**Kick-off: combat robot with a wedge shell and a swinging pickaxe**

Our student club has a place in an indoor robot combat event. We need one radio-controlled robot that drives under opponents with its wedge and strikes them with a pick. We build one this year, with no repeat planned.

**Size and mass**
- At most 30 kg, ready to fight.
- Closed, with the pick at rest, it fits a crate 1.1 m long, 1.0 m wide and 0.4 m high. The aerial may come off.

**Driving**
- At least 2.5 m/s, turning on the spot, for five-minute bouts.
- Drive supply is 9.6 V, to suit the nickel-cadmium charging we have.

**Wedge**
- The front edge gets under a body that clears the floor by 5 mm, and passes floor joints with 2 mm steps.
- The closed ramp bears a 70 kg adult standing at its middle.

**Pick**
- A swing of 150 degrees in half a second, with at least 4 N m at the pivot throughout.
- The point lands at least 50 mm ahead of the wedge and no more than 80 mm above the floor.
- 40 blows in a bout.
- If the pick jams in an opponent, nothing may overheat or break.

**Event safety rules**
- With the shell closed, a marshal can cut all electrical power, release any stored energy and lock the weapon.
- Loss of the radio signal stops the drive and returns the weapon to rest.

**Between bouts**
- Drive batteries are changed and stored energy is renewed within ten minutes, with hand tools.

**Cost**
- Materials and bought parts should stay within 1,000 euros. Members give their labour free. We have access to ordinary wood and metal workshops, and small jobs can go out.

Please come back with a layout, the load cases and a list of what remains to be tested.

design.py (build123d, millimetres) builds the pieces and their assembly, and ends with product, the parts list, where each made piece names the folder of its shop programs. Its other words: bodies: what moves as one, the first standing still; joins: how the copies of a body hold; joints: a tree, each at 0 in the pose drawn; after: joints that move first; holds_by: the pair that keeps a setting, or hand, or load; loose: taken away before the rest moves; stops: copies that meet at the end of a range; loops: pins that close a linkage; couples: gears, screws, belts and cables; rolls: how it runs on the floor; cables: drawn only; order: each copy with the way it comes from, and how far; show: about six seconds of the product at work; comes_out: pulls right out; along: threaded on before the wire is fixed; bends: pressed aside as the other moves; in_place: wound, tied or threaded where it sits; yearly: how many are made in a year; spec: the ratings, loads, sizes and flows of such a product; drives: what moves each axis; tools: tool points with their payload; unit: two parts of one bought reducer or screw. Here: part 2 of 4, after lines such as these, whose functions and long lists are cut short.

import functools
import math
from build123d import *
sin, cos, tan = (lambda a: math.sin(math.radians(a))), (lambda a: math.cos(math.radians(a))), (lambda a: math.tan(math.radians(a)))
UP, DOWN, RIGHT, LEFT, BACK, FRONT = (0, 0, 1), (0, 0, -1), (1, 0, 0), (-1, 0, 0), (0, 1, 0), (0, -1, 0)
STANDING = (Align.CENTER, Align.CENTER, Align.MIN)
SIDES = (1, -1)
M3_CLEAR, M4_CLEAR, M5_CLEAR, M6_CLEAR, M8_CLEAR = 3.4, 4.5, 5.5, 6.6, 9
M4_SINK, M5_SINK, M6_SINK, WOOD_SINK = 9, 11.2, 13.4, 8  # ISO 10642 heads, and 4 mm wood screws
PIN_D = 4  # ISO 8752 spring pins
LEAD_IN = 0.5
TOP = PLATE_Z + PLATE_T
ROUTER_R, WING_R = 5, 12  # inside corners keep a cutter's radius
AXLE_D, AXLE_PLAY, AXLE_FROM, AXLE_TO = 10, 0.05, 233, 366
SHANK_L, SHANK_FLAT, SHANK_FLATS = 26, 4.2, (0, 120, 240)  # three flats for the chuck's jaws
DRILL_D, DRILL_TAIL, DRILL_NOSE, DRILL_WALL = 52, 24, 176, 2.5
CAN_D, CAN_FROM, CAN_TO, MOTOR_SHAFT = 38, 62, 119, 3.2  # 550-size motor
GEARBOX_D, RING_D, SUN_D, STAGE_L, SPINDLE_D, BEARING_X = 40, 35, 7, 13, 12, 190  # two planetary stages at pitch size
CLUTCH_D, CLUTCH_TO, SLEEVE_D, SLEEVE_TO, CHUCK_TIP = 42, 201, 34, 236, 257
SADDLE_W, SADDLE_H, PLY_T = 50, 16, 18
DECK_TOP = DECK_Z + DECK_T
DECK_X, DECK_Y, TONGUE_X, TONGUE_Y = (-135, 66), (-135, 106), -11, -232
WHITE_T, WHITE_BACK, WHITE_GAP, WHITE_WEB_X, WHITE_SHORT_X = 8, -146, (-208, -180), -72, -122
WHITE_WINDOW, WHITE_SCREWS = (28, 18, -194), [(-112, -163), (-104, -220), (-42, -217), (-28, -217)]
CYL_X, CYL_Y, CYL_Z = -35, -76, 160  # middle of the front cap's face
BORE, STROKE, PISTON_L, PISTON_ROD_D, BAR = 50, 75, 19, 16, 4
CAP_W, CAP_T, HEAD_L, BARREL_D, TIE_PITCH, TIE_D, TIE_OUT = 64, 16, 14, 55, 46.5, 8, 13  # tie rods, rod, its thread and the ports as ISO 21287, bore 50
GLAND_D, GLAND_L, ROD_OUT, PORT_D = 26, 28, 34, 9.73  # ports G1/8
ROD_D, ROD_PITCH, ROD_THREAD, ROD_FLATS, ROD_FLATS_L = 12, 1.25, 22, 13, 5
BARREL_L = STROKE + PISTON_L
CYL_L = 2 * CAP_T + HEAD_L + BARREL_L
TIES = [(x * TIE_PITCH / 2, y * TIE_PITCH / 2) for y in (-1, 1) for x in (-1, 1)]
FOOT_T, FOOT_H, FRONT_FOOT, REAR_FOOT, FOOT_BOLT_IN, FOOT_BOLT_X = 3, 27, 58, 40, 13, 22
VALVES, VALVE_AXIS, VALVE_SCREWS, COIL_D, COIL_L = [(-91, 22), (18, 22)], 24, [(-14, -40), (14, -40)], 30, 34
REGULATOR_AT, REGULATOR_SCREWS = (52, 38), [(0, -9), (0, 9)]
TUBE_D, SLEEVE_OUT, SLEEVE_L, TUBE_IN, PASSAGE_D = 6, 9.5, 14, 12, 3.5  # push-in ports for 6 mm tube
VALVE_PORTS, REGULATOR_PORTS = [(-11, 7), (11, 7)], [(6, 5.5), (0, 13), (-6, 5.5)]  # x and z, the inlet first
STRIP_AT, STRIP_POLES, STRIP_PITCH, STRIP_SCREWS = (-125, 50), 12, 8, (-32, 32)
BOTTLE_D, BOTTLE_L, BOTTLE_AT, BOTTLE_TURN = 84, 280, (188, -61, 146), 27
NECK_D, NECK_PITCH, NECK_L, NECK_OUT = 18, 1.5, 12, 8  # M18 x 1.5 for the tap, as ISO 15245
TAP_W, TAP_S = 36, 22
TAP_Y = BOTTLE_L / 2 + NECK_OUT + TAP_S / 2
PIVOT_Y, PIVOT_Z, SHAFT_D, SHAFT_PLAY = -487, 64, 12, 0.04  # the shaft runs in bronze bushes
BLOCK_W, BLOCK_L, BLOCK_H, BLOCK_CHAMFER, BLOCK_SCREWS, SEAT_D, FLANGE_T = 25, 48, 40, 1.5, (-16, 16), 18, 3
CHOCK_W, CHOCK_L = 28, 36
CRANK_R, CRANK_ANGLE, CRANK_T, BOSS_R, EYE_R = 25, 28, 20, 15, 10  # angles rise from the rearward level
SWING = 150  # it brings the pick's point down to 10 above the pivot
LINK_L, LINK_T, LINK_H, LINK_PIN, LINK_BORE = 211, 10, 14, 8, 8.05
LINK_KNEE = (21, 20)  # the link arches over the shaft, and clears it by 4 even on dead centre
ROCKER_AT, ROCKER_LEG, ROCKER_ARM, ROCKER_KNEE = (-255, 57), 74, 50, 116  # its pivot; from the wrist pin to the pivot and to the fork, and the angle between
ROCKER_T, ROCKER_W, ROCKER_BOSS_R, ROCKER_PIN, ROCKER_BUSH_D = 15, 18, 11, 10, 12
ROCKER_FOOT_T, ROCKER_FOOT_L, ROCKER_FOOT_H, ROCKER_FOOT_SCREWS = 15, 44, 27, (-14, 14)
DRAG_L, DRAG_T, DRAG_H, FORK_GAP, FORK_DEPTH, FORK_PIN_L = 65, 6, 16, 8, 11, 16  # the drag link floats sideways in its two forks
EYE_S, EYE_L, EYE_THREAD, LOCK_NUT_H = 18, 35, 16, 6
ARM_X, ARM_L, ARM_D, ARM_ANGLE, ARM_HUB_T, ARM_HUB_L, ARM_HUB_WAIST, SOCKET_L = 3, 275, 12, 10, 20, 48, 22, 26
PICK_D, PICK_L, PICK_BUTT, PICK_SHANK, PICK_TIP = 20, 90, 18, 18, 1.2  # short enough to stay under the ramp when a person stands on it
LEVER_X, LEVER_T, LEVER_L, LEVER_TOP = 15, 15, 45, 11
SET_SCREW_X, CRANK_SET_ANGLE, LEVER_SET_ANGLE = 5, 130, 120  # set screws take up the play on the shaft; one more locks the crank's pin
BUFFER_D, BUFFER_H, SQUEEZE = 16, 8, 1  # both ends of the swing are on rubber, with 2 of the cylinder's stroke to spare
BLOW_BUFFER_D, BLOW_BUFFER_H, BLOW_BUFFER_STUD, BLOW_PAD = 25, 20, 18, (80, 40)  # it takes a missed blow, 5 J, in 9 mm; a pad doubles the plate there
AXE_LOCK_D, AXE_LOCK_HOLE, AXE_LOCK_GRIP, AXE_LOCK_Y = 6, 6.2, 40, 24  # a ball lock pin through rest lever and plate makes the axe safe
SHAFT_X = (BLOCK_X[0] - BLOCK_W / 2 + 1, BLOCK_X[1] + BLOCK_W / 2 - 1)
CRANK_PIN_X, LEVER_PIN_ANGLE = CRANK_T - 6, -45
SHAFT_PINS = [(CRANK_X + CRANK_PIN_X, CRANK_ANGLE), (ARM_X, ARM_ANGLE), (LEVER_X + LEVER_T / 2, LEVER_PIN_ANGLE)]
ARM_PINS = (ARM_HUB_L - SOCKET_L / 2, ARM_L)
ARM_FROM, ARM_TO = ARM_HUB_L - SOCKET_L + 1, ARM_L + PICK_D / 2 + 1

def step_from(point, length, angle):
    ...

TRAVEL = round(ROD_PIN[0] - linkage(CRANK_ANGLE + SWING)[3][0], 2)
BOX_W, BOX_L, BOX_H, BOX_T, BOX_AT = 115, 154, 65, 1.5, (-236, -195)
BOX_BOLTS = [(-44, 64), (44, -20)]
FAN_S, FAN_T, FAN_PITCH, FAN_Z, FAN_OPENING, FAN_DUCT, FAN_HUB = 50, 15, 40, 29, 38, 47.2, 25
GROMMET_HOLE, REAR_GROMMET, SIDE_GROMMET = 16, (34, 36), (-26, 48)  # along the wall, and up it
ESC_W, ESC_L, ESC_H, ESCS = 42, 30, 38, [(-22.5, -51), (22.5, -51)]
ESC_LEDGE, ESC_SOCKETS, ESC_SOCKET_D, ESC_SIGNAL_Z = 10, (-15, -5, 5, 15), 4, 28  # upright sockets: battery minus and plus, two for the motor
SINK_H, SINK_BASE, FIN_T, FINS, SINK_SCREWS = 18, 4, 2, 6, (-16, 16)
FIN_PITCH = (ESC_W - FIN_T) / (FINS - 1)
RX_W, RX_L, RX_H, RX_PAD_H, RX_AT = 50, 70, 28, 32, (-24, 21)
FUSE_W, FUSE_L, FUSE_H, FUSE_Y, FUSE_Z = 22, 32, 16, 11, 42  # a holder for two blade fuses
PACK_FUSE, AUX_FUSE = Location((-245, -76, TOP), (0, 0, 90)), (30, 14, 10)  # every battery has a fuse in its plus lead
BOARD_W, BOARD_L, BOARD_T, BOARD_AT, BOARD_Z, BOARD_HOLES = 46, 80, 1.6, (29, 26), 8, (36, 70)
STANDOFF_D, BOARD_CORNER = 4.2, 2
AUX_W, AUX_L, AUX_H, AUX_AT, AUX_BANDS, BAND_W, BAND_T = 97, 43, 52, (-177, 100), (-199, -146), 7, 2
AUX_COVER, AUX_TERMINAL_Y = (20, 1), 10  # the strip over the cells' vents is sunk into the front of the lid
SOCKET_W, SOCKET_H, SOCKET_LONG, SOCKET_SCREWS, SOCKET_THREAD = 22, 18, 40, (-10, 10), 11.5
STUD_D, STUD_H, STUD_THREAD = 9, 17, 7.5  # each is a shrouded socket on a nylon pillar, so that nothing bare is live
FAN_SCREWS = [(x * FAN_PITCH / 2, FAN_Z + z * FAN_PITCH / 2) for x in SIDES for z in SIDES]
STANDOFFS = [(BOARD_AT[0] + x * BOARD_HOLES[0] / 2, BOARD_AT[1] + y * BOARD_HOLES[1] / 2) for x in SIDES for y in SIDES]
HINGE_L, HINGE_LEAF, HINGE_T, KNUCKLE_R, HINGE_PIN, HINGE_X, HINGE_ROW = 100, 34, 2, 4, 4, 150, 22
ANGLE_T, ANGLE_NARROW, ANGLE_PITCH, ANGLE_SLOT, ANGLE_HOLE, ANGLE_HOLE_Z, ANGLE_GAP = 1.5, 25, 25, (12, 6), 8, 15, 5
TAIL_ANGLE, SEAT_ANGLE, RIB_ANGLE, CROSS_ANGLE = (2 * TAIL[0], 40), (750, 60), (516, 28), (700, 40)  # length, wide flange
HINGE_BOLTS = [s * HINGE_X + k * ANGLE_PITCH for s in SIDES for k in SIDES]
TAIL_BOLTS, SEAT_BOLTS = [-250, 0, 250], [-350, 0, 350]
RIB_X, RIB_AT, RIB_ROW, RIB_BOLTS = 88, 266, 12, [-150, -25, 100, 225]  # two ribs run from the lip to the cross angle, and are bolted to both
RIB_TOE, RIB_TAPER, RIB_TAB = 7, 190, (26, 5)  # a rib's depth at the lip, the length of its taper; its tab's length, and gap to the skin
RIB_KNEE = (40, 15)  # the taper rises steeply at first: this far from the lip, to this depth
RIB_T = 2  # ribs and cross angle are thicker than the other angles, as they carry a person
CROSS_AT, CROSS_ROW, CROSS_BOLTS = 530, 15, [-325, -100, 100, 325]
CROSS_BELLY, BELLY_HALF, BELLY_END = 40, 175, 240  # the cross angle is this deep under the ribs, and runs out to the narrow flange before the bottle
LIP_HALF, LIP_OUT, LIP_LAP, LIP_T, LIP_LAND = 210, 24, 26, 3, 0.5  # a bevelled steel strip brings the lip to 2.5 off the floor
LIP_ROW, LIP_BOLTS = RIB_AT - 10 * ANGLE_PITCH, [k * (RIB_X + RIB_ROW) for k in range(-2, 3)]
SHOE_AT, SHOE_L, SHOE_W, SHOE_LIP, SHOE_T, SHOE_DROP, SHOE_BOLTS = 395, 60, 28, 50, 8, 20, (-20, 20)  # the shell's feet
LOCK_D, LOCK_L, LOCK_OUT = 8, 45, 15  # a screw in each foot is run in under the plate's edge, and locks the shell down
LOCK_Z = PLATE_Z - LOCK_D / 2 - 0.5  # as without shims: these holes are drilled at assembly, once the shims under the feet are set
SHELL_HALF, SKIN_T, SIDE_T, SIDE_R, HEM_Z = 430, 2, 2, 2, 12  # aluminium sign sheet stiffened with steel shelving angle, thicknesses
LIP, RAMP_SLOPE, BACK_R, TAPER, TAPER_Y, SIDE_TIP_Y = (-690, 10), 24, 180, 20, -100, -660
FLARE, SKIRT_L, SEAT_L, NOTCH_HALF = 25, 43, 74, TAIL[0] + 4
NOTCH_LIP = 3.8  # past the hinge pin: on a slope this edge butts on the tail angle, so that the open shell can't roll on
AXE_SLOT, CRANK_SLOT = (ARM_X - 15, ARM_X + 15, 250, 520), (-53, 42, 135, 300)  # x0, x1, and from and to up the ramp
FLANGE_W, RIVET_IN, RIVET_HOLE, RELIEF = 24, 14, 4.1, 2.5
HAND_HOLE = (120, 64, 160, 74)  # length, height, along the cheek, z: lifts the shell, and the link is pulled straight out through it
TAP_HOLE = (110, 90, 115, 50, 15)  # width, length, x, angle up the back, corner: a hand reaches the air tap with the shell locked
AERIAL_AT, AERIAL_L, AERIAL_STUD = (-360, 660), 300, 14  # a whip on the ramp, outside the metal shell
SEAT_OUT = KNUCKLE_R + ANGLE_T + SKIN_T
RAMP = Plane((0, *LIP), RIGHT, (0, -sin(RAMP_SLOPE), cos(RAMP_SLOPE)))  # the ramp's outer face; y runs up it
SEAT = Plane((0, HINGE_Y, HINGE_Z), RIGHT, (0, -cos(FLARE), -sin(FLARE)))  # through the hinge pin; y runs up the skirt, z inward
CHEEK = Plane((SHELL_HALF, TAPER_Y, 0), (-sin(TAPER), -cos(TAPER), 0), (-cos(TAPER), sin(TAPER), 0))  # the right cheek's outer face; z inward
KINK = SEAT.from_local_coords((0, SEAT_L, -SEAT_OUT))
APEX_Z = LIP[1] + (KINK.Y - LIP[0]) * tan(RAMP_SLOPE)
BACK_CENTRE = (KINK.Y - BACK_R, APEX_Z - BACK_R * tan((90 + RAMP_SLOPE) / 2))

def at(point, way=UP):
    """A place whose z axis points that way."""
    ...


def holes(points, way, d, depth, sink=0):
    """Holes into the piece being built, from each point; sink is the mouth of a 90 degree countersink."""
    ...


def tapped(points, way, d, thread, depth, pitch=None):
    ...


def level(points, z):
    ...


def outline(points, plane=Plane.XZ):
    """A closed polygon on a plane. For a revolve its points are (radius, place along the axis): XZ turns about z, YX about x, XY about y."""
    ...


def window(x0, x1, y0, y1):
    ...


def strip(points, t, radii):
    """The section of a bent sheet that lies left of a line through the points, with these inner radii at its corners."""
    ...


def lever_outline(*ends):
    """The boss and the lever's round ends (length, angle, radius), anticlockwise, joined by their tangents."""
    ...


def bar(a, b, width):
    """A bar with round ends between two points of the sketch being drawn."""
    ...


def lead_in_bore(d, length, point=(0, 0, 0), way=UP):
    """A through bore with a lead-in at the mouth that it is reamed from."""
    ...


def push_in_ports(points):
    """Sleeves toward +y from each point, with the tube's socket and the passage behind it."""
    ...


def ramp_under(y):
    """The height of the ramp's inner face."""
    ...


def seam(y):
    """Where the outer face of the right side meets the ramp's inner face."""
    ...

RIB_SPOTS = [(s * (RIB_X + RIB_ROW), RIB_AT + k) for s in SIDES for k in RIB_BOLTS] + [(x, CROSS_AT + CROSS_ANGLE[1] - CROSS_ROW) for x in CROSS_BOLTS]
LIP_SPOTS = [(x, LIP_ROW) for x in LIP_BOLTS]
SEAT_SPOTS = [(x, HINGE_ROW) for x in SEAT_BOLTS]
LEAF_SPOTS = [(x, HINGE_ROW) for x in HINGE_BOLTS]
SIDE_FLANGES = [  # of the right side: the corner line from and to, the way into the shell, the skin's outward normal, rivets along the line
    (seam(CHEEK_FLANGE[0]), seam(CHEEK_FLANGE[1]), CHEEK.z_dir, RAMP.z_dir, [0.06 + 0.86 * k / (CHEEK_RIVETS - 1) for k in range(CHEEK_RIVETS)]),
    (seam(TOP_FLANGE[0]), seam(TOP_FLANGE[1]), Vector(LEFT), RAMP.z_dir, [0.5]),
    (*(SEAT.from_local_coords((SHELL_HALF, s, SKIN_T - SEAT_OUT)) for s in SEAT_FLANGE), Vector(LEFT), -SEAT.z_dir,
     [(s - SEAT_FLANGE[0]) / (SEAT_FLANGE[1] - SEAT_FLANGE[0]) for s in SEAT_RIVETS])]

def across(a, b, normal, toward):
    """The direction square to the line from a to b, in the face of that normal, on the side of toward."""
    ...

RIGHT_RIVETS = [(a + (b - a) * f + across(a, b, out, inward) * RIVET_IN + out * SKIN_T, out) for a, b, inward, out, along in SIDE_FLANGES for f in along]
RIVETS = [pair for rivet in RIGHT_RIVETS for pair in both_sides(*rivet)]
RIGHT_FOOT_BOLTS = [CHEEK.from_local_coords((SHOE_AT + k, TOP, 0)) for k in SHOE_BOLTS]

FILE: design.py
def make_motor_can():
    r, hole = CAN_D / 2, MOTOR_SHAFT / 2 + 0.03
    with BuildPart() as can:
        revolve(outline([(hole, CAN_FROM), (r, CAN_FROM), (r, CAN_TO), (hole, CAN_TO), (hole, CAN_TO - 4), (r - 1.5, CAN_TO - 4), (r - 1.5, CAN_TO - 8), (12, CAN_TO - 8),
                         (12, CAN_FROM + 18), (r - 1.5, CAN_FROM + 18), (r - 1.5, CAN_FROM + 4), (hole, CAN_FROM + 4)], Plane.YX), Axis.X)  # can, magnets and end bells
        with Locations(*[(CAN_FROM - 3, 0, s * 12) for s in SIDES]):
            Box(6, 4.8, 0.6)  # brush terminals
    return can.part


def make_armature():
    s, sun = MOTOR_SHAFT / 2, CAN_TO + 4
    with BuildPart() as armature:
        revolve(outline([(0, CAN_FROM - 2), (s, CAN_FROM - 2), (s, CAN_FROM + 4.3), (4.5, CAN_FROM + 4.3), (4.5, CAN_FROM + 14), (9.5, CAN_FROM + 15), (11.5, CAN_FROM + 19), (11.5, CAN_TO - 9),
                         (9.5, CAN_TO - 5), (4, CAN_TO - 4.3), (s, CAN_TO - 4.3), (s, sun), (SUN_D / 2, sun), (SUN_D / 2, sun + 8), (0, sun + 8)], Plane.YX), Axis.X)
    return armature.part


def make_gearbox_case():
    r, end = GEARBOX_D / 2, CAN_TO + 4 + 2 * STAGE_L + 1
    with BuildPart() as case:
        revolve(outline([(6.5, CAN_TO), (r, CAN_TO), (r, DRILL_NOSE), (17, DRILL_NOSE), (17, CLUTCH_TO), (12, CLUTCH_TO), (12, BEARING_X + 8), (14, BEARING_X + 8), (14, BEARING_X), (12, BEARING_X),
                         (12, end + 12), (SPINDLE_D / 2 + 0.03, end + 12), (SPINDLE_D / 2 + 0.03, end), (RING_D / 2, end), (RING_D / 2, CAN_TO + 3), (6.5, CAN_TO + 3)], Plane.YX), Axis.X)
    return case.part


def make_planet_carrier(stage):
    """Three planets on their carrier; the first carries the second stage's sun, the second the spindle."""
    x, orbit = CAN_TO + 4 + stage * STAGE_L, (RING_D + SUN_D) / 4
    out = [(SUN_D / 2, x + 12.5), (SUN_D / 2, x + STAGE_L + 8), (0, x + STAGE_L + 8)]
    if stage:  # the spindle ends in 3/8-24 UNF
        out = [(SPINDLE_D / 2, x + 12.5), (SPINDLE_D / 2, CLUTCH_TO + 2), (4.76, CLUTCH_TO + 2), (4.76, CLUTCH_TO + 16), (0, CLUTCH_TO + 16)]
    with BuildPart() as carrier:
        revolve(outline([(0, x + 8.5), (15, x + 8.5), (15, x + 12.5), *out], Plane.YX), Axis.X)
        with Locations(*[at((x, orbit * cos(a), orbit * sin(a)), RIGHT) for a in (90, 210, 330)]):
            Cylinder((RING_D - SUN_D) / 4 - 0.15, 8, align=STANDING)
            Cylinder(2, 9, align=STANDING)
    return carrier.part


def make_spindle_bearing():
    with BuildPart() as bearing:  # 6001
        revolve(outline([(SPINDLE_D / 2 + 0.02, BEARING_X), (14, BEARING_X), (14, BEARING_X + 8), (SPINDLE_D / 2 + 0.02, BEARING_X + 8)], Plane.YX), Axis.X)
    return bearing.part


def make_fluted_ring(d, bore, start, end, flutes):
    with BuildPart() as ring:
        revolve(outline([(bore / 2, start), (d / 2, start), (d / 2, end - 5), (d / 2 - 2.5, end), (bore / 2, end)], Plane.YX), Axis.X)
        holes([(start + 4, (d / 2 + 0.6) * cos(360 * (k + 0.5) / flutes), (d / 2 + 0.6) * sin(360 * (k + 0.5) / flutes)) for k in range(flutes)], RIGHT, 3.2, end - start)
    return ring.part


def make_chuck():
    start = CLUTCH_TO + 2
    with BuildPart() as chuck:
        revolve(outline([(4.76, start), (12, start), (12, SLEEVE_TO + 8), (10, CHUCK_TIP - 5), (7.5, CHUCK_TIP), (0, CHUCK_TIP), (0, start + 15), (4.76, start + 15)], Plane.YX), Axis.X)
        with BuildSketch(Plane.YZ.offset(AXLE_FROM)):  # the room between the three jaws
            Circle(AXLE_D / 2 + 0.3)
            RegularPolygon(SHANK_FLAT, 3, major_radius=False, rotation=30, mode=Mode.INTERSECT)
        extrude(amount=SHANK_L, mode=Mode.SUBTRACT)
    return chuck.part


# ================================================================ air cylinder, bought: the rod points along +z from the front cap's face
def make_cylinder_cap(front):
    z = -CAP_T if front else -CYL_L
    with BuildPart() as cap:
        with BuildSketch(Plane.XY.offset(z)):
            RectangleRounded(CAP_W, CAP_W, 5)
        extrude(amount=CAP_T)
        holes(level(TIES, z), UP, TIE_D + 0.3, CAP_T)
        if front:
            holes([(0, 0, z)], UP, GLAND_D - 4, CAP_T)
            holes([(0, -CAP_W / 2, z + CAP_T / 2)], BACK, PORT_D, 9)
            holes([(0, -CAP_W / 2, z + CAP_T / 2)], BACK, 5, CAP_W / 2)
        else:
            holes([(0, 0, z)], UP, PORT_D, CAP_T)
    return cap.part


def make_cylinder_barrel():
    with BuildPart() as barrel:
        revolve(outline([(BORE / 2, -CAP_T), (BARREL_D / 2, -CAP_T), (BARREL_D / 2, -CAP_T - BARREL_L), (BORE / 2, -CAP_T - BARREL_L)]), Axis.Z)
    return barrel.part


def make_cushion_head():
    z = -CAP_T - BARREL_L
    with BuildPart() as head:
        revolve(outline([(3, z - HEAD_L), (BARREL_D / 2 + 1, z - HEAD_L), (BARREL_D / 2 + 1, z), (10, z), (10, z - 8), (3, z - 8)]), Axis.Z)
    return head.part


def make_rod_gland():
    r, bore = GLAND_D / 2, PISTON_ROD_D / 2 + 0.04
    with BuildPart() as gland:
        revolve(outline([(bore, -4), (r - 2, -4), (r - 2, 0), (r, 0), (r, 8), (r - 2, 10), (r - 2, GLAND_L - 1), (r - 3, GLAND_L), (bore, GLAND_L), (bore, 6), (bore + 2.4, 6), (bore + 2.4, 2), (bore, 2)]), Axis.Z)
    return gland.part


PISTON_Z = -CAP_T - BARREL_L + (STROKE - TRAVEL) / 2
PISTON_GROOVES = [(1.5, 4), (7, 5), (13.5, 4)]  # seal, guide ring, seal: from the piston's rear face, and width


def make_piston_rod():
    r, rod = BORE / 2 - 0.25, PISTON_ROD_D / 2
    with BuildPart() as piston:
        revolve(outline([(0, PISTON_Z), (r, PISTON_Z), (r, PISTON_Z + PISTON_L), (rod, PISTON_Z + PISTON_L), (rod, ROD_OUT),
                         (ROD_D / 2, ROD_OUT), (ROD_D / 2, ROD_OUT + ROD_THREAD), (0, ROD_OUT + ROD_THREAD)]), Axis.Z)
        with Locations(*[(s * (ROD_FLATS / 2 + 2), 0, ROD_OUT - ROD_FLATS_L) for s in SIDES]):
            Box(4, PISTON_ROD_D, ROD_FLATS_L, align=STANDING, mode=Mode.SUBTRACT)
        for z, width in PISTON_GROOVES:
            revolve(outline([(r - 2.4, PISTON_Z + z), (r, PISTON_Z + z), (r, PISTON_Z + z + width), (r - 2.4, PISTON_Z + z + width)]), Axis.Z, mode=Mode.SUBTRACT)
    return piston.part


def make_seal(inner, outer):
    with BuildPart() as seal:  # a 3 mm cord, squeezed between two diameters
        Torus((inner + outer) / 4, 1.5)
    return seal.part


def make_guide_ring():
    z, width = PISTON_GROOVES[1]
    with BuildPart() as ring:
        with BuildSketch(Plane.XY.offset(PISTON_Z + z)):
            Circle(BORE / 2 - 0.04)
            Circle(BORE / 2 - 2.65, mode=Mode.SUBTRACT)
        extrude(amount=width)
    return ring.part


def make_tie_rod():
    with BuildPart() as rod:
        with Locations((0, 0, -CYL_L / 2)):
            Cylinder(TIE_D / 2, CYL_L + 2 * TIE_OUT)
        chamfer(rod.edges().filter_by(GeomType.CIRCLE), 0.8)
    return rod.part


def make_cylinder_foot(length, rows):
    """Its upright stands on y = 0 with the two lower tie rods through it; the foot runs toward -y."""
    axis = CYL_Z - DECK_TOP
    with BuildPart() as foot:
        with BuildSketch(Plane.YZ):
            add(strip([(-length, 0), (0, 0), (0, FOOT_H)], FOOT_T, [FOOT_T]))
        extrude(amount=CAP_W / 2, both=True)
        holes([(0, 0, axis)], FRONT, GLAND_D + 4, FOOT_T)
        holes([(x, 0, axis + y) for x, y in TIES[:2]], FRONT, M8_CLEAR, FOOT_T)
        holes([(s * FOOT_BOLT_X, -y, 0) for y in rows for s in SIDES], UP, M5_CLEAR, FOOT_T)
    return foot.part


def make_air_fitting():
    with BuildPart() as fitting:
        with BuildSketch():
            RegularPolygon(6.5, 6, major_radius=False)
        extrude(amount=5)
        revolve(outline([(0, -6), (PORT_D / 2, -6), (PORT_D / 2, 0), (5.9, 0), (5.9, 16.5), (5, 16.5), (5, 19), (0, 19)]), Axis.Z)
        holes([(0, 0, 19)], DOWN, 6.1, 17)
        holes([(0, 0, 19)], DOWN, 4.5, 25)
    return fitting.part


# ================================================================ valves, regulator and bottle, bought
def make_valve_body(yoke_over):
    """The coil lies along +y from the origin, over the inlet and outlet ports; the exhaust looks forward."""
    r = COIL_D / 2
    with BuildPart() as valve:
        with BuildSketch():
            window(-18, 18, -46, COIL_L + 12)
        extrude(amount=2.5)
        with BuildSketch(Plane.XZ):
            with Locations((0, VALVE_AXIS)):
                Circle(r + 1)
            window(-r - 1, r + 1, 0, VALVE_AXIS)
        extrude(amount=14)
        revolve(outline([(0, -14), (r, -14), (10.5, -30), (10, -30), (10, -50), (7, -50), (7, -40), (0, -40)], Plane.XY.offset(VALVE_AXIS)), Axis((0, 0, VALVE_AXIS), BACK))
        with Locations((0, COIL_L + 6, VALVE_AXIS + 2)):
            Box(2 * r + 5, 12, 2 * r - 2)  # the yoke's end, with two spade terminals
            with Locations((-7, 11, 8), (7, 11, 8)):
                Box(6.3, 10, 0.8)
        with Locations(*([(x, COIL_L / 2 - 1, VALVE_AXIS + r + 0.2) for x in (-7.5, 7.5)] if yoke_over else [(s * (r + 1.4), COIL_L / 2 - 1, VALVE_AXIS) for s in SIDES])):
            Box(*((10, COIL_L + 12, 2) if yoke_over else (2, COIL_L + 12, 14)))
        push_in_ports([(x, 0, z) for x, z in VALVE_PORTS])
        holes([(0, 0, VALVE_AXIS)], BACK, COIL_D, COIL_L)
        holes(level(VALVE_SCREWS, 0), UP, M3_CLEAR, 2.5)
    return valve.part


def make_valve_coil():
    with BuildPart() as coil:
        with Locations(at((0, 0, VALVE_AXIS), BACK)):
            Cylinder(COIL_D / 2, COIL_L, align=STANDING)
        fillet(coil.edges().filter_by(GeomType.CIRCLE), 2)
    return coil.part


def knob_spindle():
    with BuildSketch(Plane.XY.offset(18)) as square:
        Rectangle(5, 5)
    return square.sketch


def make_regulator():
    with BuildPart() as body:
        Box(25, 30, 18, align=STANDING)
        chamfer(body.edges().filter_by(Axis.Z), 2)
        with Locations(at((0, -15, 9), FRONT)):
            Cylinder(8.5, 6, align=STANDING)  # gauge
        push_in_ports([(x, 15, z) for x, z in REGULATOR_PORTS])
        extrude(knob_spindle(), amount=8)
        holes(level(REGULATOR_SCREWS, 0), UP, 4, 10)
    return body.part


def make_regulator_knob():
    with BuildPart() as knob:
        with Locations((0, 0, 18)):
            Cylinder(10, 13, align=STANDING)
        fillet(knob.edges().group_by(Axis.Z)[-1], 3)
        holes([(10.6 * cos(a), 10.6 * sin(a), 20) for a in range(15, 360, 30)], UP, 3, 12)
        extrude(knob_spindle(), amount=8, mode=Mode.SUBTRACT)
    return knob.part


def make_bottle():
    with BuildPart() as bottle:
        with BuildSketch(Plane.XY) as section:
            window(0, BOTTLE_D / 2, -BOTTLE_L / 2, BOTTLE_L / 2)
            fillet(section.vertices().sort_by_distance((BOTTLE_D, BOTTLE_L))[0], 12)
            fillet(section.vertices().sort_by_distance((BOTTLE_D, -BOTTLE_L))[0], 5)
            window(0, NECK_D / 2 + 3.5, 0, BOTTLE_L / 2 + NECK_OUT)
        revolve(axis=Axis.Y)
        revolve(outline([(0, 8 - BOTTLE_L / 2), (BOTTLE_D / 2 - 10, 8 - BOTTLE_L / 2), (BOTTLE_D / 2 - 4, 14 - BOTTLE_L / 2), (BOTTLE_D / 2 - 4, BOTTLE_L / 2 - 18), (BOTTLE_D / 2 - 14, BOTTLE_L / 2 - 8),
                         (NECK_D / 2, BOTTLE_L / 2 - 8), (NECK_D / 2, BOTTLE_L / 2 + NECK_OUT), (0, BOTTLE_L / 2 + NECK_OUT)], Plane.XY), Axis.Y, mode=Mode.SUBTRACT)
    return bottle.part


def make_bottle_tap():
    back = TAP_Y + TAP_S / 2
    with BuildPart() as tap:
        with Locations((0, TAP_Y, 0)):
            Box(TAP_W, TAP_S, TAP_S)
        with Locations(at((-TAP_W / 2, TAP_Y, 0), LEFT)):
            Cylinder(5.5, 4, align=STANDING)
            Cylinder(3.9, 14, align=STANDING)  # filler, with a check valve
        with Locations(at((TAP_W / 2, TAP_Y, 0), RIGHT)):
            Cylinder(4, 3, align=STANDING)
            with Locations((0, 0, 3)):
                Cylinder(11, 10, align=STANDING)  # the bottle's gauge
        with Locations(*[at((s * 12, back, 0), BACK) for s in SIDES]):
            Cylinder(4.5, 6, align=STANDING)  # burst disc and relief valve
        push_in_ports([(0, back, 0)])
        with Locations((-6, TAP_Y, TAP_S / 2)):
            Cylinder(3, 4, align=STANDING)
        with Locations((-14, TAP_Y, TAP_S / 2 + 5)):
            Box(28, 7, 3)  # shut-off and dump lever
        with Locations((11, TAP_Y, TAP_S / 2)):
            Cylinder(4, 8, align=STANDING)  # bleed screw, which empties the bottle
        with Locations(at((0, back - TAP_S, 0), FRONT)):
            Cylinder(NECK_D / 2, NECK_L, align=STANDING)
        holes([(0, back, 0)], FRONT, PASSAGE_D, TAP_S + NECK_L)
    return tap.part


# ================================================================ linkage and axe
def make_guide_plate():
    with BuildPart() as plate:
        with BuildSketch() as plan:
            window(WHITE_SHORT_X, TONGUE_X, WHITE_GAP[1], WHITE_BACK)
            window(DECK_X[0], TONGUE_X, TONGUE_Y, WHITE_GAP[0])
            window(WHITE_WEB_X, TONGUE_X, *WHITE_GAP)
            fillet([v for v in plan.vertices() if abs(v.X - WHITE_WEB_X) < 1], ROUTER_R)
            with Locations((CYL_X, WHITE_WINDOW[2])):
                RectangleRounded(*WHITE_WINDOW[:2], ROUTER_R, mode=Mode.SUBTRACT)
        extrude(amount=WHITE_T)
        holes(level(WHITE_SCREWS, 0), UP, 5, WHITE_T)  # M5
    return plate.part


def make_rod_eye():
    """A fork. x runs from its pin up the piston rod; z is the pin."""
    with BuildPart() as eye:
        with BuildSketch(Plane.XZ):
            window(FORK_DEPTH, EYE_L, -EYE_S / 2, EYE_S / 2)
            for s in SIDES:
                window(-EYE_S / 2, FORK_DEPTH, *sorted((s * FORK_GAP / 2, s * ROCKER_T / 2)))
        extrude(amount=EYE_S / 2, both=True)
        lead_in_bore(LINK_BORE, ROCKER_T, (0, 0, -ROCKER_T / 2))
        tapped([(EYE_L, 0, 0)], LEFT, ROD_D, EYE_THREAD, EYE_THREAD + 3, ROD_PITCH)
    return eye.part


def make_drag_link():
    with BuildPart() as link:
        with BuildSketch():
            bar((0, 0), (DRAG_L, 0), DRAG_H)
        extrude(amount=DRAG_T)
        for x in (0, DRAG_L):
            lead_in_bore(LINK_BORE, DRAG_T, (x, 0, DRAG_T), DOWN)
    return link.part


def make_rocker():
    """The origin is the wrist pin; x runs to the fork, and the link runs on the top face."""
    pivot, top = step_from((0, 0), ROCKER_LEG, -ROCKER_KNEE), ROCKER_T / 2
    with BuildPart() as rocker:
        with BuildSketch() as side:
            bar((0, 0), (ROCKER_ARM, 0), ROCKER_W)
            bar((0, 0), pivot, ROCKER_W)
            fillet(side.vertices().sort_by_distance(step_from((0, 0), ROCKER_W / 2, -ROCKER_KNEE / 2))[0], 10)
            with Locations(pivot):
                Circle(ROCKER_BOSS_R)
            fillet([v for v in side.vertices() if abs(math.dist((v.X, v.Y), pivot) - ROCKER_BOSS_R) < 0.01 and math.hypot(v.X, v.Y) < ROCKER_LEG - 3], 6)
        extrude(amount=top, both=True)
        with BuildSketch(Plane.XZ):
            window(ROCKER_ARM - FORK_DEPTH, ROCKER_ARM + ROCKER_W, -FORK_GAP / 2, FORK_GAP / 2)
        extrude(amount=ROCKER_W, both=True, mode=Mode.SUBTRACT)
        lead_in_bore(LINK_BORE, ROCKER_T, (ROCKER_ARM, 0, -top))
        lead_in_bore(ROCKER_BUSH_D, ROCKER_T, (*pivot, -top))
        holes([(0, 0, top)], DOWN, 6, ROCKER_T)  # M6
    return rocker.part


def make_rocker_foot():
    """The rocker's pin goes in from -x."""
    with BuildPart() as foot:
        Box(ROCKER_FOOT_T, ROCKER_FOOT_L, ROCKER_FOOT_H, align=STANDING)
        holes([(-ROCKER_FOOT_T / 2, 0, ROCKER_AT[1] - TOP)], RIGHT, 8, ROCKER_FOOT_T)  # M8
        tapped([(0, y, 0) for y in ROCKER_FOOT_SCREWS], UP, 6, 16, 20)
    return foot.part


def make_link():
    """The origin is the crank's pin."""
    ends = (0, 0), (LINK_L, 0)
    with BuildPart() as link:
        with BuildSketch() as side:
            for end in ends:
                bar(end, LINK_KNEE, LINK_H)
            fillet(side.vertices().sort_by_distance((LINK_KNEE[0] + 3, LINK_KNEE[1] - LINK_H / 2))[0], 6)
            with Locations(*ends):
                Circle(EYE_R)
            necks = [(v, math.dist((v.X, v.Y), LINK_KNEE) - math.dist(end, LINK_KNEE)) for v in side.vertices() for end in ends if abs(math.dist((v.X, v.Y), end) - EYE_R) < 0.01]
            fillet([v for v, beyond in necks if -8 < beyond < -4], 6)
        extrude(amount=LINK_T)
        for end in ends:
            lead_in_bore(LINK_BORE, LINK_T, (*end, LINK_T), DOWN)
    return link.part


def shaft_seat(thickness, pin_z, angle=0):
    """The reamed bore and cross pin hole of a piece on the axe shaft."""
    lead_in_bore(SHAFT_D, thickness, (0, 0, thickness), DOWN)
    holes([(*step_from((0, 0), 2 * BOSS_R, angle + 90), pin_z)], (sin(angle), -cos(angle), 0), PIN_D, 4 * BOSS_R)


def set_screw_place(centre, bore, length, angle, z):
    """The place of an M5 set screw of that length whose tip is on a pin of that bore."""
    return at((*step_from(centre, bore / 2 + length, angle), z), (cos(angle), sin(angle), 0))


SHAFT_SET_SCREWS = [set_screw_place((0, 0), SHAFT_D - SHAFT_PLAY, 10, angle, z) for angle, z in ((CRANK_SET_ANGLE, SET_SCREW_X), (LEVER_SET_ANGLE, LEVER_T - SET_SCREW_X))]
PIN_SET_SCREW = set_screw_place((CRANK_R, 0), 6, 8, 90 - CRANK_ANGLE, CRANK_T - 7)


def set_screw_hole(place, depth):
    holes([place.position], -Plane(place).z_dir, 5, depth)  # M5


def make_crank():
    with BuildPart() as crank:
        extrude(lever_outline((CRANK_R, 0, EYE_R)), amount=CRANK_T, dir=UP)
        shaft_seat(CRANK_T, CRANK_PIN_X)
        holes([(CRANK_R, 0, 0)], UP, 6, CRANK_T)  # M6
        set_screw_hole(SHAFT_SET_SCREWS[0], BOSS_R)
        set_screw_hole(PIN_SET_SCREW, EYE_R + 1)
    return crank.part


def make_rest_lever():
    """It lies level on its buffer."""
    with BuildPart() as lever:
        with BuildSketch() as side:
            Circle(BOSS_R)
            window(0, LEVER_L, -BOSS_R, LEVER_TOP)
            fillet(side.vertices().group_by(Axis.X)[-1], 3)
        extrude(amount=LEVER_T)
        shaft_seat(LEVER_T, LEVER_T / 2, LEVER_PIN_ANGLE)
        set_screw_hole(SHAFT_SET_SCREWS[1], BOSS_R)
        holes([(AXE_LOCK_Y, LEVER_TOP, LEVER_T / 2)], FRONT, AXE_LOCK_HOLE, LEVER_TOP + BOSS_R)
    return lever.part


def make_arm_hub():
    """Its flared edge lands level on the blow buffer."""
    rise, drop = 180 - ARM_ANGLE - SWING, PIVOT_Z - (TOP + BLOW_BUFFER_H - SQUEEZE)
    flare = [(x, x * tan(rise) + drop / cos(rise)) for x in (ARM_HUB_L, ARM_HUB_WAIST)]
    with BuildPart() as hub:
        with BuildSketch() as side:
            Circle(BOSS_R)
            Polygon((0, -BOSS_R), (6, -BOSS_R), (ARM_HUB_WAIST, -10), (ARM_HUB_L, -10), *flare, (6, BOSS_R), (0, BOSS_R), align=None)
            fillet(side.vertices().filter_by_position(Axis.X, ARM_HUB_WAIST - 1, ARM_HUB_WAIST + 1), 8)
        extrude(amount=ARM_HUB_T)
        shaft_seat(ARM_HUB_T, ARM_HUB_T / 2)
        holes([(ARM_HUB_L, 0, ARM_HUB_T / 2)], LEFT, ARM_D, SOCKET_L)
        holes([(ARM_PINS[0], -BOSS_R, ARM_HUB_T / 2)], BACK, PIN_D, 3 * BOSS_R)
    return hub.part


def plain_rod(d, start, end):
    revolve(outline([(0, start), (d / 2 - LEAD_IN, start), (d / 2, start + LEAD_IN), (d / 2, end - LEAD_IN), (d / 2 - LEAD_IN, end), (0, end)], Plane.YX), Axis.X)


def make_axe_shaft():
    with BuildPart() as shaft:
        plain_rod(SHAFT_D - SHAFT_PLAY, *SHAFT_X)
        for x, a in SHAFT_PINS:
            holes([(x, -SHAFT_D * sin(a), SHAFT_D * cos(a))], (0, sin(a), -cos(a)), PIN_D, 2 * SHAFT_D)
    return shaft.part


def make_axe_arm():
    with BuildPart() as arm:
        plain_rod(ARM_D - SHAFT_PLAY, ARM_FROM, ARM_TO)
        holes([(ARM_PINS[0], ARM_D, 0)], FRONT, PIN_D, 2 * ARM_D)
        holes([(ARM_PINS[1], 0, ARM_D)], DOWN, PIN_D, 2 * ARM_D)
    return arm.part


PICK_PROFILE = [(PICK_TIP / 2, PICK_L), (PICK_D / 2, PICK_SHANK), (PICK_D / 2, 1 - PICK_BUTT), (PICK_D / 2 - 1, -PICK_BUTT)]


def make_pick():
    """The spike points along +z; the arm passes along x."""
    with BuildPart() as pick:
        revolve(outline([(0, PICK_L), *PICK_PROFILE, (0, -PICK_BUTT)]), Axis.Z)
        holes([(PICK_D, 0, 0)], LEFT, ARM_D, 2 * PICK_D)
        holes([(0, PICK_D, 0)], FRONT, PIN_D, 2 * PICK_D)
    return pick.part


def make_pivot_block():
    """The bush goes in from +x."""
    with BuildPart() as block:
        Box(BLOCK_W, BLOCK_L, BLOCK_H, align=STANDING)
        chamfer(block.edges().filter_by(Axis.X).group_by(Axis.Z)[-1], BLOCK_CHAMFER)
        lead_in_bore(SEAT_D, BLOCK_W, (BLOCK_W / 2, 0, PIVOT_Z - TOP), LEFT)
        tapped([(0, y, 0) for y in BLOCK_SCREWS], UP, 6, 18, 22)
    return block.part


def make_chock():
    with BuildPart() as chock:
        Box(CHOCK_W, CHOCK_L, PLY_T, align=STANDING)
        holes([(0, 0, 0)], UP, M5_CLEAR, PLY_T)
    return chock.part


def make_buffer():
    with BuildPart() as buffer:
        Cylinder(BUFFER_D / 2, BUFFER_H, align=STANDING)
        fillet(buffer.edges().group_by(Axis.Z)[-1], 2)
    return buffer.part


def make_blow_buffer():
    with BuildPart() as buffer:
        Cone(BLOW_BUFFER_D / 2, BLOW_BUFFER_D / 2 - 2, BLOW_BUFFER_H, align=STANDING)
        fillet(buffer.edges().group_by(Axis.Z)[-1], 1.5)
        Cylinder(BLOW_BUFFER_D / 2 - 1, 2, align=STANDING, mode=Mode.SUBTRACT)
    return buffer.part


def make_buffer_stud():
    r = BLOW_BUFFER_D / 2 - 1
    with BuildPart() as stud:
        revolve(outline([(0, 2), (r, 2), (r, 0), (3, 0), (3, 0.6 - BLOW_BUFFER_STUD), (2.4, -BLOW_BUFFER_STUD), (0, -BLOW_BUFFER_STUD)]), Axis.Z)
    return stud.part


def make_axe_lock_pin():
    """The origin is under its shoulder; the handle lies along y."""
    r, tip = AXE_LOCK_D / 2, -AXE_LOCK_GRIP - 7
    with BuildPart() as pin:
        revolve(outline([(0, 18.5), (r, 18.5), (r, 2), (5, 2), (5, 0), (r, 0), (r, tip + 0.9), (r - 0.9, tip), (0, tip)]), Axis.Z)
        with BuildSketch(Plane.XY.offset(2)):
            SlotOverall(32, 12, rotation=90)
        extrude(amount=13)
    return pin.part


# ================================================================ electrics
def make_electronics_box():
    x, y, t = BOX_W / 2, BOX_L / 2, BOX_T
    with BuildPart() as box:
        with BuildSketch(Plane.XZ):
            add(strip([(-x, BOX_H), (-x, 0), (x, 0), (x, BOX_H)], t, [t, t]))
        extrude(amount=y - 2 * t - 1, both=True)
        with BuildSketch(Plane.YZ):
            add(strip([(-y, BOX_H), (-y, 0), (y, 0), (y, BOX_H)], t, [t, t]))
        extrude(amount=x - 2 * t - 1, both=True)
        holes(level(BOX_BOLTS, 0), UP, M5_CLEAR, t)
        holes(level(STANDOFFS, 0), UP, STANDOFF_D, t)
        holes([(0, -y, FAN_Z)], BACK, FAN_OPENING, t)
        holes([(u, -y, z) for u, z in FAN_SCREWS], BACK, M4_CLEAR, t)
        holes([(REAR_GROMMET[0], y, REAR_GROMMET[1])], FRONT, GROMMET_HOLE, t)
        holes([(-x, *SIDE_GROMMET)], RIGHT, GROMMET_HOLE, t)
    return box.part


def make_heat_sink():
    with BuildPart() as sink:
        with BuildSketch(Plane.XZ):
            window(-ESC_W / 2, ESC_W / 2, 0, SINK_BASE)
            with Locations((0, SINK_H / 2)):
                with GridLocations(FIN_PITCH, 1, FINS, 1):
                    Rectangle(FIN_T, SINK_H)
        extrude(amount=ESC_L / 2, both=True)
        holes([(x, 0, 0) for x in SINK_SCREWS], UP, M3_CLEAR, SINK_BASE)
    return sink.part


def make_switch_board():
    with BuildPart() as board:
        with BuildSketch():
            RectangleRounded(BOARD_W, BOARD_L, BOARD_CORNER)
            with GridLocations(*BOARD_HOLES, 2, 2):
                Circle(1.6, mode=Mode.SUBTRACT)
        extrude(amount=BOARD_T)
    return board.part


def make_speed_controller():
    with BuildPart() as case:
        Box(ESC_W, ESC_L, ESC_H, align=STANDING)
        fillet(case.edges().filter_by(Axis.Z), 2)
        with Locations((0, ESC_L / 2, 0)):
            Box(ESC_W - 4, 2 * ESC_LEDGE, ESC_LEDGE, align=STANDING)
        holes([(x, (ESC_L + ESC_LEDGE) / 2, ESC_LEDGE) for x in ESC_SOCKETS], DOWN, ESC_SOCKET_D + 0.6, 8)
        holes([(x, 0, ESC_H) for x in SINK_SCREWS], DOWN, 3, 6)
    return case.part


def make_block(width, length, height, radius):
    with BuildPart() as block:
        Box(width, length, height, align=STANDING)
        fillet(block.edges().filter_by(Axis.Z), radius)
    return block.part


def make_receiver():
    with BuildPart() as receiver:
        add(make_block(RX_W, RX_L, RX_H, 5))
        fillet(receiver.edges().group_by(Axis.Z)[-1], 3)
        with Locations((0, 14, RX_H)):
            Box(20, 24, 6, mode=Mode.SUBTRACT)  # the well of the crystal
        with Locations((0, 14, RX_H - 3)):
            Box(12, 16, 3, align=STANDING)
        with Locations((-4, -RX_L / 2 + 9, RX_H)):
            Box(26, 9, 12, mode=Mode.SUBTRACT)  # three servo sockets, pins at 2.54
    return receiver.part


def make_fuse_holder():
    with BuildPart() as holder:
        add(make_block(FUSE_W, FUSE_L, FUSE_H, 2))
        with Locations((-5, 0, FUSE_H), (5, 0, FUSE_H)):
            Box(5, 19, 4, align=STANDING)  # two blade fuses
        holes([(0, y, 0) for y in SOCKET_SCREWS], UP, 4, SOCKET_THREAD)
    return holder.part


def make_line_fuse():
    with BuildPart() as holder:
        add(make_block(*AUX_FUSE, 3))
        with Locations((0, 0, AUX_FUSE[2])):
            Box(19, 5, 4, align=STANDING)  # the blade fuse
    return holder.part


def make_charging_post():
    with BuildPart() as post:
        Cylinder(STUD_D / 2, STUD_H, align=STANDING)
        holes([(0, 0, STUD_H)], DOWN, 4.2, 7)  # for a 4 mm plug
        holes([(0, 0, 0)], UP, 4, STUD_THREAD)
    return post.part


def make_link_socket():
    with BuildPart() as socket:
        add(make_block(SOCKET_W, SOCKET_LONG, SOCKET_H, 2))
        with Locations((0, -SOCKET_LONG / 2, SOCKET_H / 2 + 2)):
            Box(SOCKET_W - 4, 12, 7, mode=Mode.SUBTRACT)
        holes([(0, y, 0) for y in SOCKET_SCREWS], UP, 4, SOCKET_THREAD)
    return socket.part


def make_link_plug():
    with BuildPart() as plug:
        with Locations((0, -SOCKET_LONG / 2, SOCKET_H / 2 + 2)):
            Box(SOCKET_W - 4, 12, 7)
            with Locations((0, -7, 0)):
                Box(SOCKET_W - 1, 14, 11)
            with Locations((0, -19, 0)):
                Torus(7, 1.8)  # the loop that it is pulled by
    return plug.part


def vent_cover_plan():
    with BuildSketch(Plane.XY.offset(AUX_H)) as plan:
        with Locations((0, (AUX_COVER[0] - AUX_L) / 2 + 1)):
            RectangleRounded(AUX_W - 2, AUX_COVER[0], 1)
    return plan.sketch


def make_aux_battery():
    with BuildPart() as battery:
        add(make_block(AUX_W, AUX_L, AUX_H, 2))
        extrude(vent_cover_plan(), amount=-AUX_COVER[1], mode=Mode.SUBTRACT)
        with Locations(*[(s * (AUX_W / 2 - 6), AUX_TERMINAL_Y, AUX_H) for s in SIDES]):
            Box(4.8, 0.8, 7, align=STANDING)  # 4.8 mm tabs
    return battery.part

def make_vent_cover():
    with BuildPart() as cover:
        extrude(vent_cover_plan(), amount=-AUX_COVER[1])
    return cover.part


def make_aerial_base():
    """It holds the loading coil; the lead plugs into its M8 stud."""
    with BuildPart() as base:
        revolve(outline([(0, 40), (5, 40), (8, 34), (8, 4), (11, 2), (11, 0), (4, 0), (4, -AERIAL_STUD), (0, -AERIAL_STUD)]), Axis.Z)
        holes([(0, 0, 40)], DOWN, 2, 10)
    return base.part


def make_aerial_whip():
    with BuildPart() as whip:
        with Locations((0, 0, 30)):
            Cylinder(1, AERIAL_L - 30, align=STANDING)
    return whip.part


def make_terminal_strip():
    with BuildPart() as block:
        Box(5, STRIP_POLES * STRIP_PITCH - 3, 2.5, align=STANDING)
        with GridLocations(1, STRIP_PITCH, 1, STRIP_POLES):
            Box(16.5, STRIP_PITCH - 1, 6.4, align=STANDING)
            with Locations((-4.2, 0), (4.2, 0)):
                Cylinder(3, 13, align=STANDING)
        poles = [(k - (STRIP_POLES - 1) / 2) * STRIP_PITCH for k in range(STRIP_POLES)]
        holes([(-9, y, 3.4) for y in poles], RIGHT, 2.8, 18)
        holes([(x, y, 13) for x in (-4.2, 4.2) for y in poles], DOWN, 4.2, 2)
        holes([(0, y, 0) for y in STRIP_SCREWS], UP, 3, 7)
        holes([(0, y, 6.4) for y in STRIP_SCREWS], UP, 5.8, 7)
    return block.part


def make_fan_frame():
    with BuildPart() as frame:
        with BuildSketch():
            RectangleRounded(FAN_S, FAN_S, 4.2)
            Circle(FAN_DUCT / 2, mode=Mode.SUBTRACT)
            with GridLocations(FAN_PITCH, FAN_PITCH, 2, 2):
                Circle(2.15, mode=Mode.SUBTRACT)
        extrude(amount=FAN_T)
        Cylinder(FAN_HUB / 2, 2.2, align=STANDING)
        with PolarLocations(18, 3, -90):
            Box(12.6, 3.8, 2.2, align=STANDING)
    return frame.part


def make_fan_rotor():
    with BuildPart() as rotor:
        with Locations((0, 0, 2.6)):
            Cylinder(FAN_HUB / 2, FAN_T - 3.1, align=STANDING)
        with Locations((0, 0, FAN_T / 2 + 1)):
            with PolarLocations(17, 7):
                Box(11, 12, 0.9, rotation=(48, 0, 0))
    return rotor.part


def make_grommet():
    with BuildPart() as grommet:
        r = GROMMET_HOLE / 2
        revolve(outline([(6, 2), (10, 2), (10.5, 0), (r, 0), (r, -BOX_T), (10.5, -BOX_T), (10, -BOX_T - 2), (6, -BOX_T - 2)]), Axis.Z)
    return grommet.part


# ================================================================ shell: skin and sides are built as they lie when shut
def tap_opening():
    """The room of the hand hole in the curved back, with its edges square to the skin."""
    width, length, x, middle, corner = TAP_HOLE
    half, reach = math.degrees(length / 2 / BACK_R), 20
    with BuildPart(mode=Mode.PRIVATE) as room:
        corners = [step_from(BACK_CENTRE, BACK_R + r * reach, middle + a * half) for r, a in ((-1, -1), (1, -1), (1, 1), (-1, 1))]
        extrude(outline(corners, Plane.YZ.offset(x)), amount=width / 2, both=True)
        fillet([edge for edge in room.edges() if abs(edge.length - 2 * reach) < 0.01], corner)
    return room.part


def make_shell_skin():
    skirt = SEAT.from_local_coords((0, -SKIRT_L, -SEAT_OUT))
    fold = (TAPER_Y - LIP[0]) / cos(RAMP_SLOPE)
    with BuildPart() as skin:
        with BuildSketch(Plane.YZ):
            add(strip([(skirt.Y, skirt.Z), (KINK.Y, KINK.Z), (KINK.Y, APEX_Z), LIP], SKIN_T, [SKIN_T + 1, BACK_R - SKIN_T]))
        extrude(amount=SHELL_HALF, both=True)
        with BuildSketch(RAMP) as cuts:
            window(*AXE_SLOT)
            window(*CRANK_SLOT)
            fillet(cuts.vertices(), 6)
            for s in SIDES:
                add(outline([(s * SHELL_HALF, fold), (s * SHELL_HALF, 0), (s * seam(LIP[0]).X, 0)], Plane.XY))
        extrude(amount=-SKIN_T, mode=Mode.SUBTRACT)
        with BuildSketch(SEAT):  # the notch in the skirt passes the tail of the plate
            with Locations((0, -NOTCH_LIP - SKIRT_L)):
                RectangleRounded(2 * NOTCH_HALF, 2 * SKIRT_L, 3)
        extrude(amount=-SEAT_OUT, mode=Mode.SUBTRACT)
        add(tap_opening(), mode=Mode.SUBTRACT)
        for points, d in ((RIB_SPOTS, M5_CLEAR), (LIP_SPOTS, M4_CLEAR), ([AERIAL_AT], M8_CLEAR)):
            holes([RAMP.from_local_coords(p) for p in points], -RAMP.z_dir, d, SKIN_T)
        holes([SEAT.from_local_coords((*p, -SEAT_OUT)) for p in SEAT_SPOTS + LEAF_SPOTS], SEAT.z_dir, M5_CLEAR, SKIN_T)
        for point, out in RIVETS:
            holes([point], -out, RIVET_HOLE, SKIN_T)
    return skin.part


def folded_flange(a, b, inward, out):
    """A flange of the side along the corner line from a to b, lying under the skin, with a relief at each end."""
    up, leg, length = across(a, b, inward, out), across(a, b, out, inward), (b - a).length
    plane = Plane(a, up, up.cross(inward))
    way = (b - a).normalized()
    depth = SIDE_R + SIDE_T + 1.5
    extrude(outline([(-depth, -1), (3, -1), (3, 3), (-depth, 3)], plane).translate(-way * RELIEF), amount=length + 2 * RELIEF, dir=way, mode=Mode.SUBTRACT)
    extrude(plane * strip([(-depth, 0), (0, 0), (FLANGE_W * leg.dot(up), FLANGE_W * leg.dot(inward))], SIDE_T, [SIDE_R]), amount=length, dir=way)


@functools.cache
def make_right_side():
    gap = 0.5  # to the skin, between the flanges
    inner = SKIN_T + gap
    back = (SIDE_R + SIDE_T) * tan(TAPER / 2)  # from the fold's corner to its flats
    kink = SEAT.from_local_coords((0, SEAT_L + inner * tan(FLARE / 2), inner - SEAT_OUT))
    top = lambda y: ramp_under(y) - gap / cos(RAMP_SLOPE)
    tip = (TAPER_Y - SIDE_TIP_Y) / cos(TAPER)
    with BuildPart() as side:
        with BuildSketch(Plane.YZ.offset(SHELL_HALF)) as flank:
            Polygon((TAPER_Y + back, HEM_Z), (kink.Y + (kink.Z - HEM_Z) * tan(FLARE), HEM_Z), (kink.Y, kink.Z), (kink.Y, top(kink.Y)), (TAPER_Y + back, top(TAPER_Y + back)), align=None)
            fillet(flank.vertices().sort_by(Axis.Y)[-1], BACK_R - inner)
        extrude(amount=-SIDE_T)
        with BuildSketch(CHEEK):
            Polygon((back, HEM_Z), (tip, HEM_Z), (tip, top(SIDE_TIP_Y)), (back, top(TAPER_Y - back)), align=None)
            with Locations(HAND_HOLE[2:]):
                SlotOverall(*HAND_HOLE[:2], mode=Mode.SUBTRACT)
        extrude(amount=SIDE_T)
        with BuildSketch(Plane.XY.offset(HEM_Z)):
            add(strip([tuple(CHEEK.from_local_coords((5, 0, 0)))[:2], (SHELL_HALF, TAPER_Y), (SHELL_HALF, TAPER_Y + 5)], SIDE_T, [SIDE_R]))
        extrude(amount=top(TAPER_Y - 8) - HEM_Z)
        for a, b, inward, out, _ in SIDE_FLANGES:
            folded_flange(a, b, inward, out)
        for point, out in RIGHT_RIVETS:
            holes([point], -out, RIVET_HOLE, SKIN_T + SIDE_T)
        holes(RIGHT_FOOT_BOLTS, CHEEK.z_dir, M5_CLEAR, SIDE_T)
        holes([CHEEK.from_local_coords((SHOE_AT, LOCK_Z, 0))], CHEEK.z_dir, M8_CLEAR, SIDE_T)
    return side.part


def make_left_side():
    with BuildPart() as side:
        add(make_right_side())
        mirror(about=Plane.YZ, mode=Mode.REPLACE)
    return side.part


def slotted_angle(length, wide, row, bolts, ties=(), plain=0, narrow=ANGLE_NARROW, t=ANGLE_T):
    """Shelving angle along x. The wide flange lies on z = 0 from its free edge at y = 0, with a row of slots; the narrow one stands up, with round holes.

    At bolts and ties the holes fit an M5 screw; the narrow flange has none over the plain length at its -x end.
    """
    count = int((length / 2 - 12) // ANGLE_PITCH)
    stations = [k * ANGLE_PITCH for k in range(-count, count + 1)]
    with BuildPart(mode=Mode.PRIVATE) as angle:
        with BuildSketch(Plane.YZ):
            add(strip([(0, 0), (wide, 0), (wide, narrow)], t, [t]))
        extrude(amount=length / 2, both=True)
        with BuildSketch():
            for x in stations:
                with Locations((x, row)):
                    Circle(M5_CLEAR / 2) if x in bolts else SlotOverall(*ANGLE_SLOT)
        extrude(amount=t, mode=Mode.SUBTRACT)
        with BuildSketch(Plane.XZ.offset(-wide)):
            for x in (x for x in stations if x > plain - length / 2):
                with Locations((x, ANGLE_HOLE_Z)):
                    Circle((M5_CLEAR if x in ties else ANGLE_HOLE) / 2)
        extrude(amount=t, mode=Mode.SUBTRACT)
    return angle.part


def make_tail_angle():
    return slotted_angle(*TAIL_ANGLE, TAIL_ANGLE[1] + ANGLE_GAP - HINGE_ROW, TAIL_BOLTS + HINGE_BOLTS)


def make_hinge_angle():
    return slotted_angle(*SEAT_ANGLE, HINGE_ROW - ANGLE_GAP, SEAT_BOLTS + HINGE_BOLTS)


@functools.cache
def make_rib_angle():
    """The right rib. It tapers to the lip at -x, and a tab at +x is turned in to lie on the cross angle."""
    (length, wide), end = RIB_ANGLE, CROSS_AT - RIB_AT
    with BuildPart() as rib:
        add(slotted_angle(length, wide, RIB_ROW, RIB_BOLTS, plain=RIB_TAPER, t=RIB_T))
        taper = [(-length / 2, RIB_TOE), (RIB_KNEE[0] - length / 2, RIB_KNEE[1]), (RIB_TAPER - length / 2, ANGLE_NARROW), (-length / 2, ANGLE_NARROW)]
        extrude(outline(taper, Plane.XZ.offset(-wide)), amount=RIB_T, both=True, mode=Mode.SUBTRACT)
        with BuildSketch(Plane.XY.offset(RIB_TAB[1])):
            add(strip([(end, wide - RIB_TAB[0]), (end, wide), (length / 2, wide)], RIB_T, [RIB_T]))
        extrude(amount=ANGLE_NARROW - RIB_TAB[1])
        holes([(end, RIB_ROW, ANGLE_HOLE_Z)], LEFT, M5_CLEAR, RIB_T)
        holes([(LIP_ROW - RIB_AT, RIB_ROW, 0)], UP, M4_CLEAR, RIB_T)
    return rib.part


def make_left_rib_angle():
    with BuildPart() as rib:
        add(make_rib_angle())
        mirror(about=Plane.YZ, mode=Mode.REPLACE)
    return rib.part


def make_cross_angle():
    """Its standing flange is fish-bellied: deep where the ribs bear on it, and cut back at both ends."""
    length, wide = CROSS_ANGLE
    with BuildPart() as cross:
        add(slotted_angle(length, wide, CROSS_ROW, CROSS_BOLTS, ties=[s * (RIB_X + RIB_ROW) for s in SIDES], narrow=CROSS_BELLY, t=RIB_T))
        for s in SIDES:
            end = [(s * BELLY_HALF, CROSS_BELLY), (s * BELLY_END, ANGLE_NARROW), (s * length / 2, ANGLE_NARROW), (s * length / 2, CROSS_BELLY)]
            extrude(outline(end, Plane.XZ.offset(-wide)), amount=RIB_T, both=True, mode=Mode.SUBTRACT)
    return cross.part


def make_lip_strip():
    """It lies on the ramp, with y = 0 at the skin's edge; its bevel is level with the floor."""
    bevel = LIP_T - LIP_LAND
    with BuildPart() as lip:
        with BuildSketch(Plane.YZ):
            Polygon((-LIP_OUT, bevel), (bevel / tan(RAMP_SLOPE) - LIP_OUT, 0), (LIP_LAP, 0), (LIP_LAP, LIP_T), (-LIP_OUT, LIP_T), align=None)
        extrude(amount=LIP_HALF, both=True)
        holes(level(LIP_SPOTS, LIP_T), DOWN, M4_CLEAR, LIP_T, M4_SINK)
    return lip.part


def make_shell_foot():
    """Its back lies on the cheek at y = 0, and its lip stands on the plate at z = 0."""
    with BuildPart() as foot:
        with BuildSketch(Plane.YZ):
            window(0, SHOE_LIP, 0, SHOE_T)
            window(0, SHOE_W, -SHOE_DROP, 0)
        extrude(amount=SHOE_L / 2, both=True)
        tapped([(x, 0, 0) for x in SHOE_BOLTS], BACK, 5, 12, 16)
        holes([(0, 0, LOCK_Z - TOP)], BACK, LOCK_D, SHOE_W)  # M8
    return foot.part


def make_hinge_leaf(fixed):
    """A leaf of a butt hinge with five knuckles; the pin is the x axis, and the fixed leaf lies toward -y."""
    s, pitch = -1 if fixed else 1, HINGE_L / 5
    with BuildPart() as leaf:
        with Locations((0, s * (HINGE_LEAF + KNUCKLE_R + 0.5) / 2, -KNUCKLE_R)):
            Box(HINGE_L, HINGE_LEAF - KNUCKLE_R - 0.5, HINGE_T, align=STANDING)
        for k in (-2, 0, 2) if fixed else (-1, 1):
            long = pitch if fixed else pitch - 0.3
            with Locations((k * pitch, s * (KNUCKLE_R + 1) / 2, -KNUCKLE_R)):
                Box(long, KNUCKLE_R + 1, HINGE_T, align=STANDING)
            with Locations(at((k * pitch, 0, 0), RIGHT)):
                Cylinder(KNUCKLE_R, long)
        with Locations(at((0, 0, 0), RIGHT)):
            Cylinder(HINGE_PIN / 2 + (0 if fixed else 0.04), HINGE_L, mode=Mode.ADD if fixed else Mode.SUBTRACT)
        holes([(k * ANGLE_PITCH, s * HINGE_ROW, -KNUCKLE_R) for k in SIDES], UP, M5_CLEAR, HINGE_T)
    return leaf.part


# ================================================================ standard parts
@functools.cache
def make_screw(kind, d, length):
    """The origin is the middle of the face that bears on the work (the top of a countersunk head); the shank points to -z."""
    r, c, rim = d / 2, 0.12 * d, (0.95 if d <= 5 else 0.875) * d
    tip = [(r, 1.2 * d - length), (0.15, -length)] if kind in ("wood", "tapping") else [(r, c - length), (r - c, -length)]
    head = {"sunk": [(1.12 * d, 0), (r, -0.62 * d)], "wood": [(d, 0), (r, -r)], "hex": [(r, 0)],
            "button": [(0.38 * d, 0.55 * d), (0.75 * d, 0.36 * d), (rim, 0.08 * d), (rim, 0), (r, 0)],
            "cap": [(0.84 * d, d), (0.92 * d, 0.9 * d), (0.92 * d, 0), (r, 0)]}.get(kind, [(0.6 * d, 0.8 * d), (0.95 * d, 0.4 * d), (0.95 * d, 0), (r, 0)])
    with BuildPart() as screw:
        revolve(outline([(0, head[0][1]), *head, *tip, (0, -length)]), Axis.Z)
        if kind == "hex":
            with BuildSketch():
                RegularPolygon(0.8 * d, 6, major_radius=False)
            extrude(amount=0.7 * d)
        else:
            with BuildSketch(Plane.XY.offset(head[0][1])):
                if kind in ("sunk", "button", "cap"):
                    RegularPolygon(0.3 * d, 6, major_radius=False)
                else:
                    Rectangle(d, 0.2 * d)
                    Rectangle(0.2 * d, d)
            extrude(amount=-0.35 * d, mode=Mode.SUBTRACT)
    return screw.part


@functools.cache
def make_nut(d, flats, height, collar=0):
    with BuildPart() as nut:
        with BuildSketch():
            RegularPolygon(flats / 2, 6, major_radius=False)
        extrude(amount=height)
        if collar:
            Cylinder(0.46 * flats, height + collar, align=STANDING)
        holes([(0, 0, 0)], UP, d, height + collar)
    return nut.part


def make_tube(bore, d, length):
    with BuildPart() as tube:
        Cylinder(d / 2, length, align=STANDING)
        holes([(0, 0, 0)], UP, bore, length)
    return tube.part


def make_flanged_bush(bore, d, length, flange, t):
    with BuildPart() as bush:
        revolve(outline([(bore / 2, t), (flange / 2, t), (flange / 2, 0), (d / 2, 0), (d / 2, t - length + 0.6), (d / 2 - 0.4, t - length), (bore / 2, t - length)]), Axis.Z)
    return bush.part
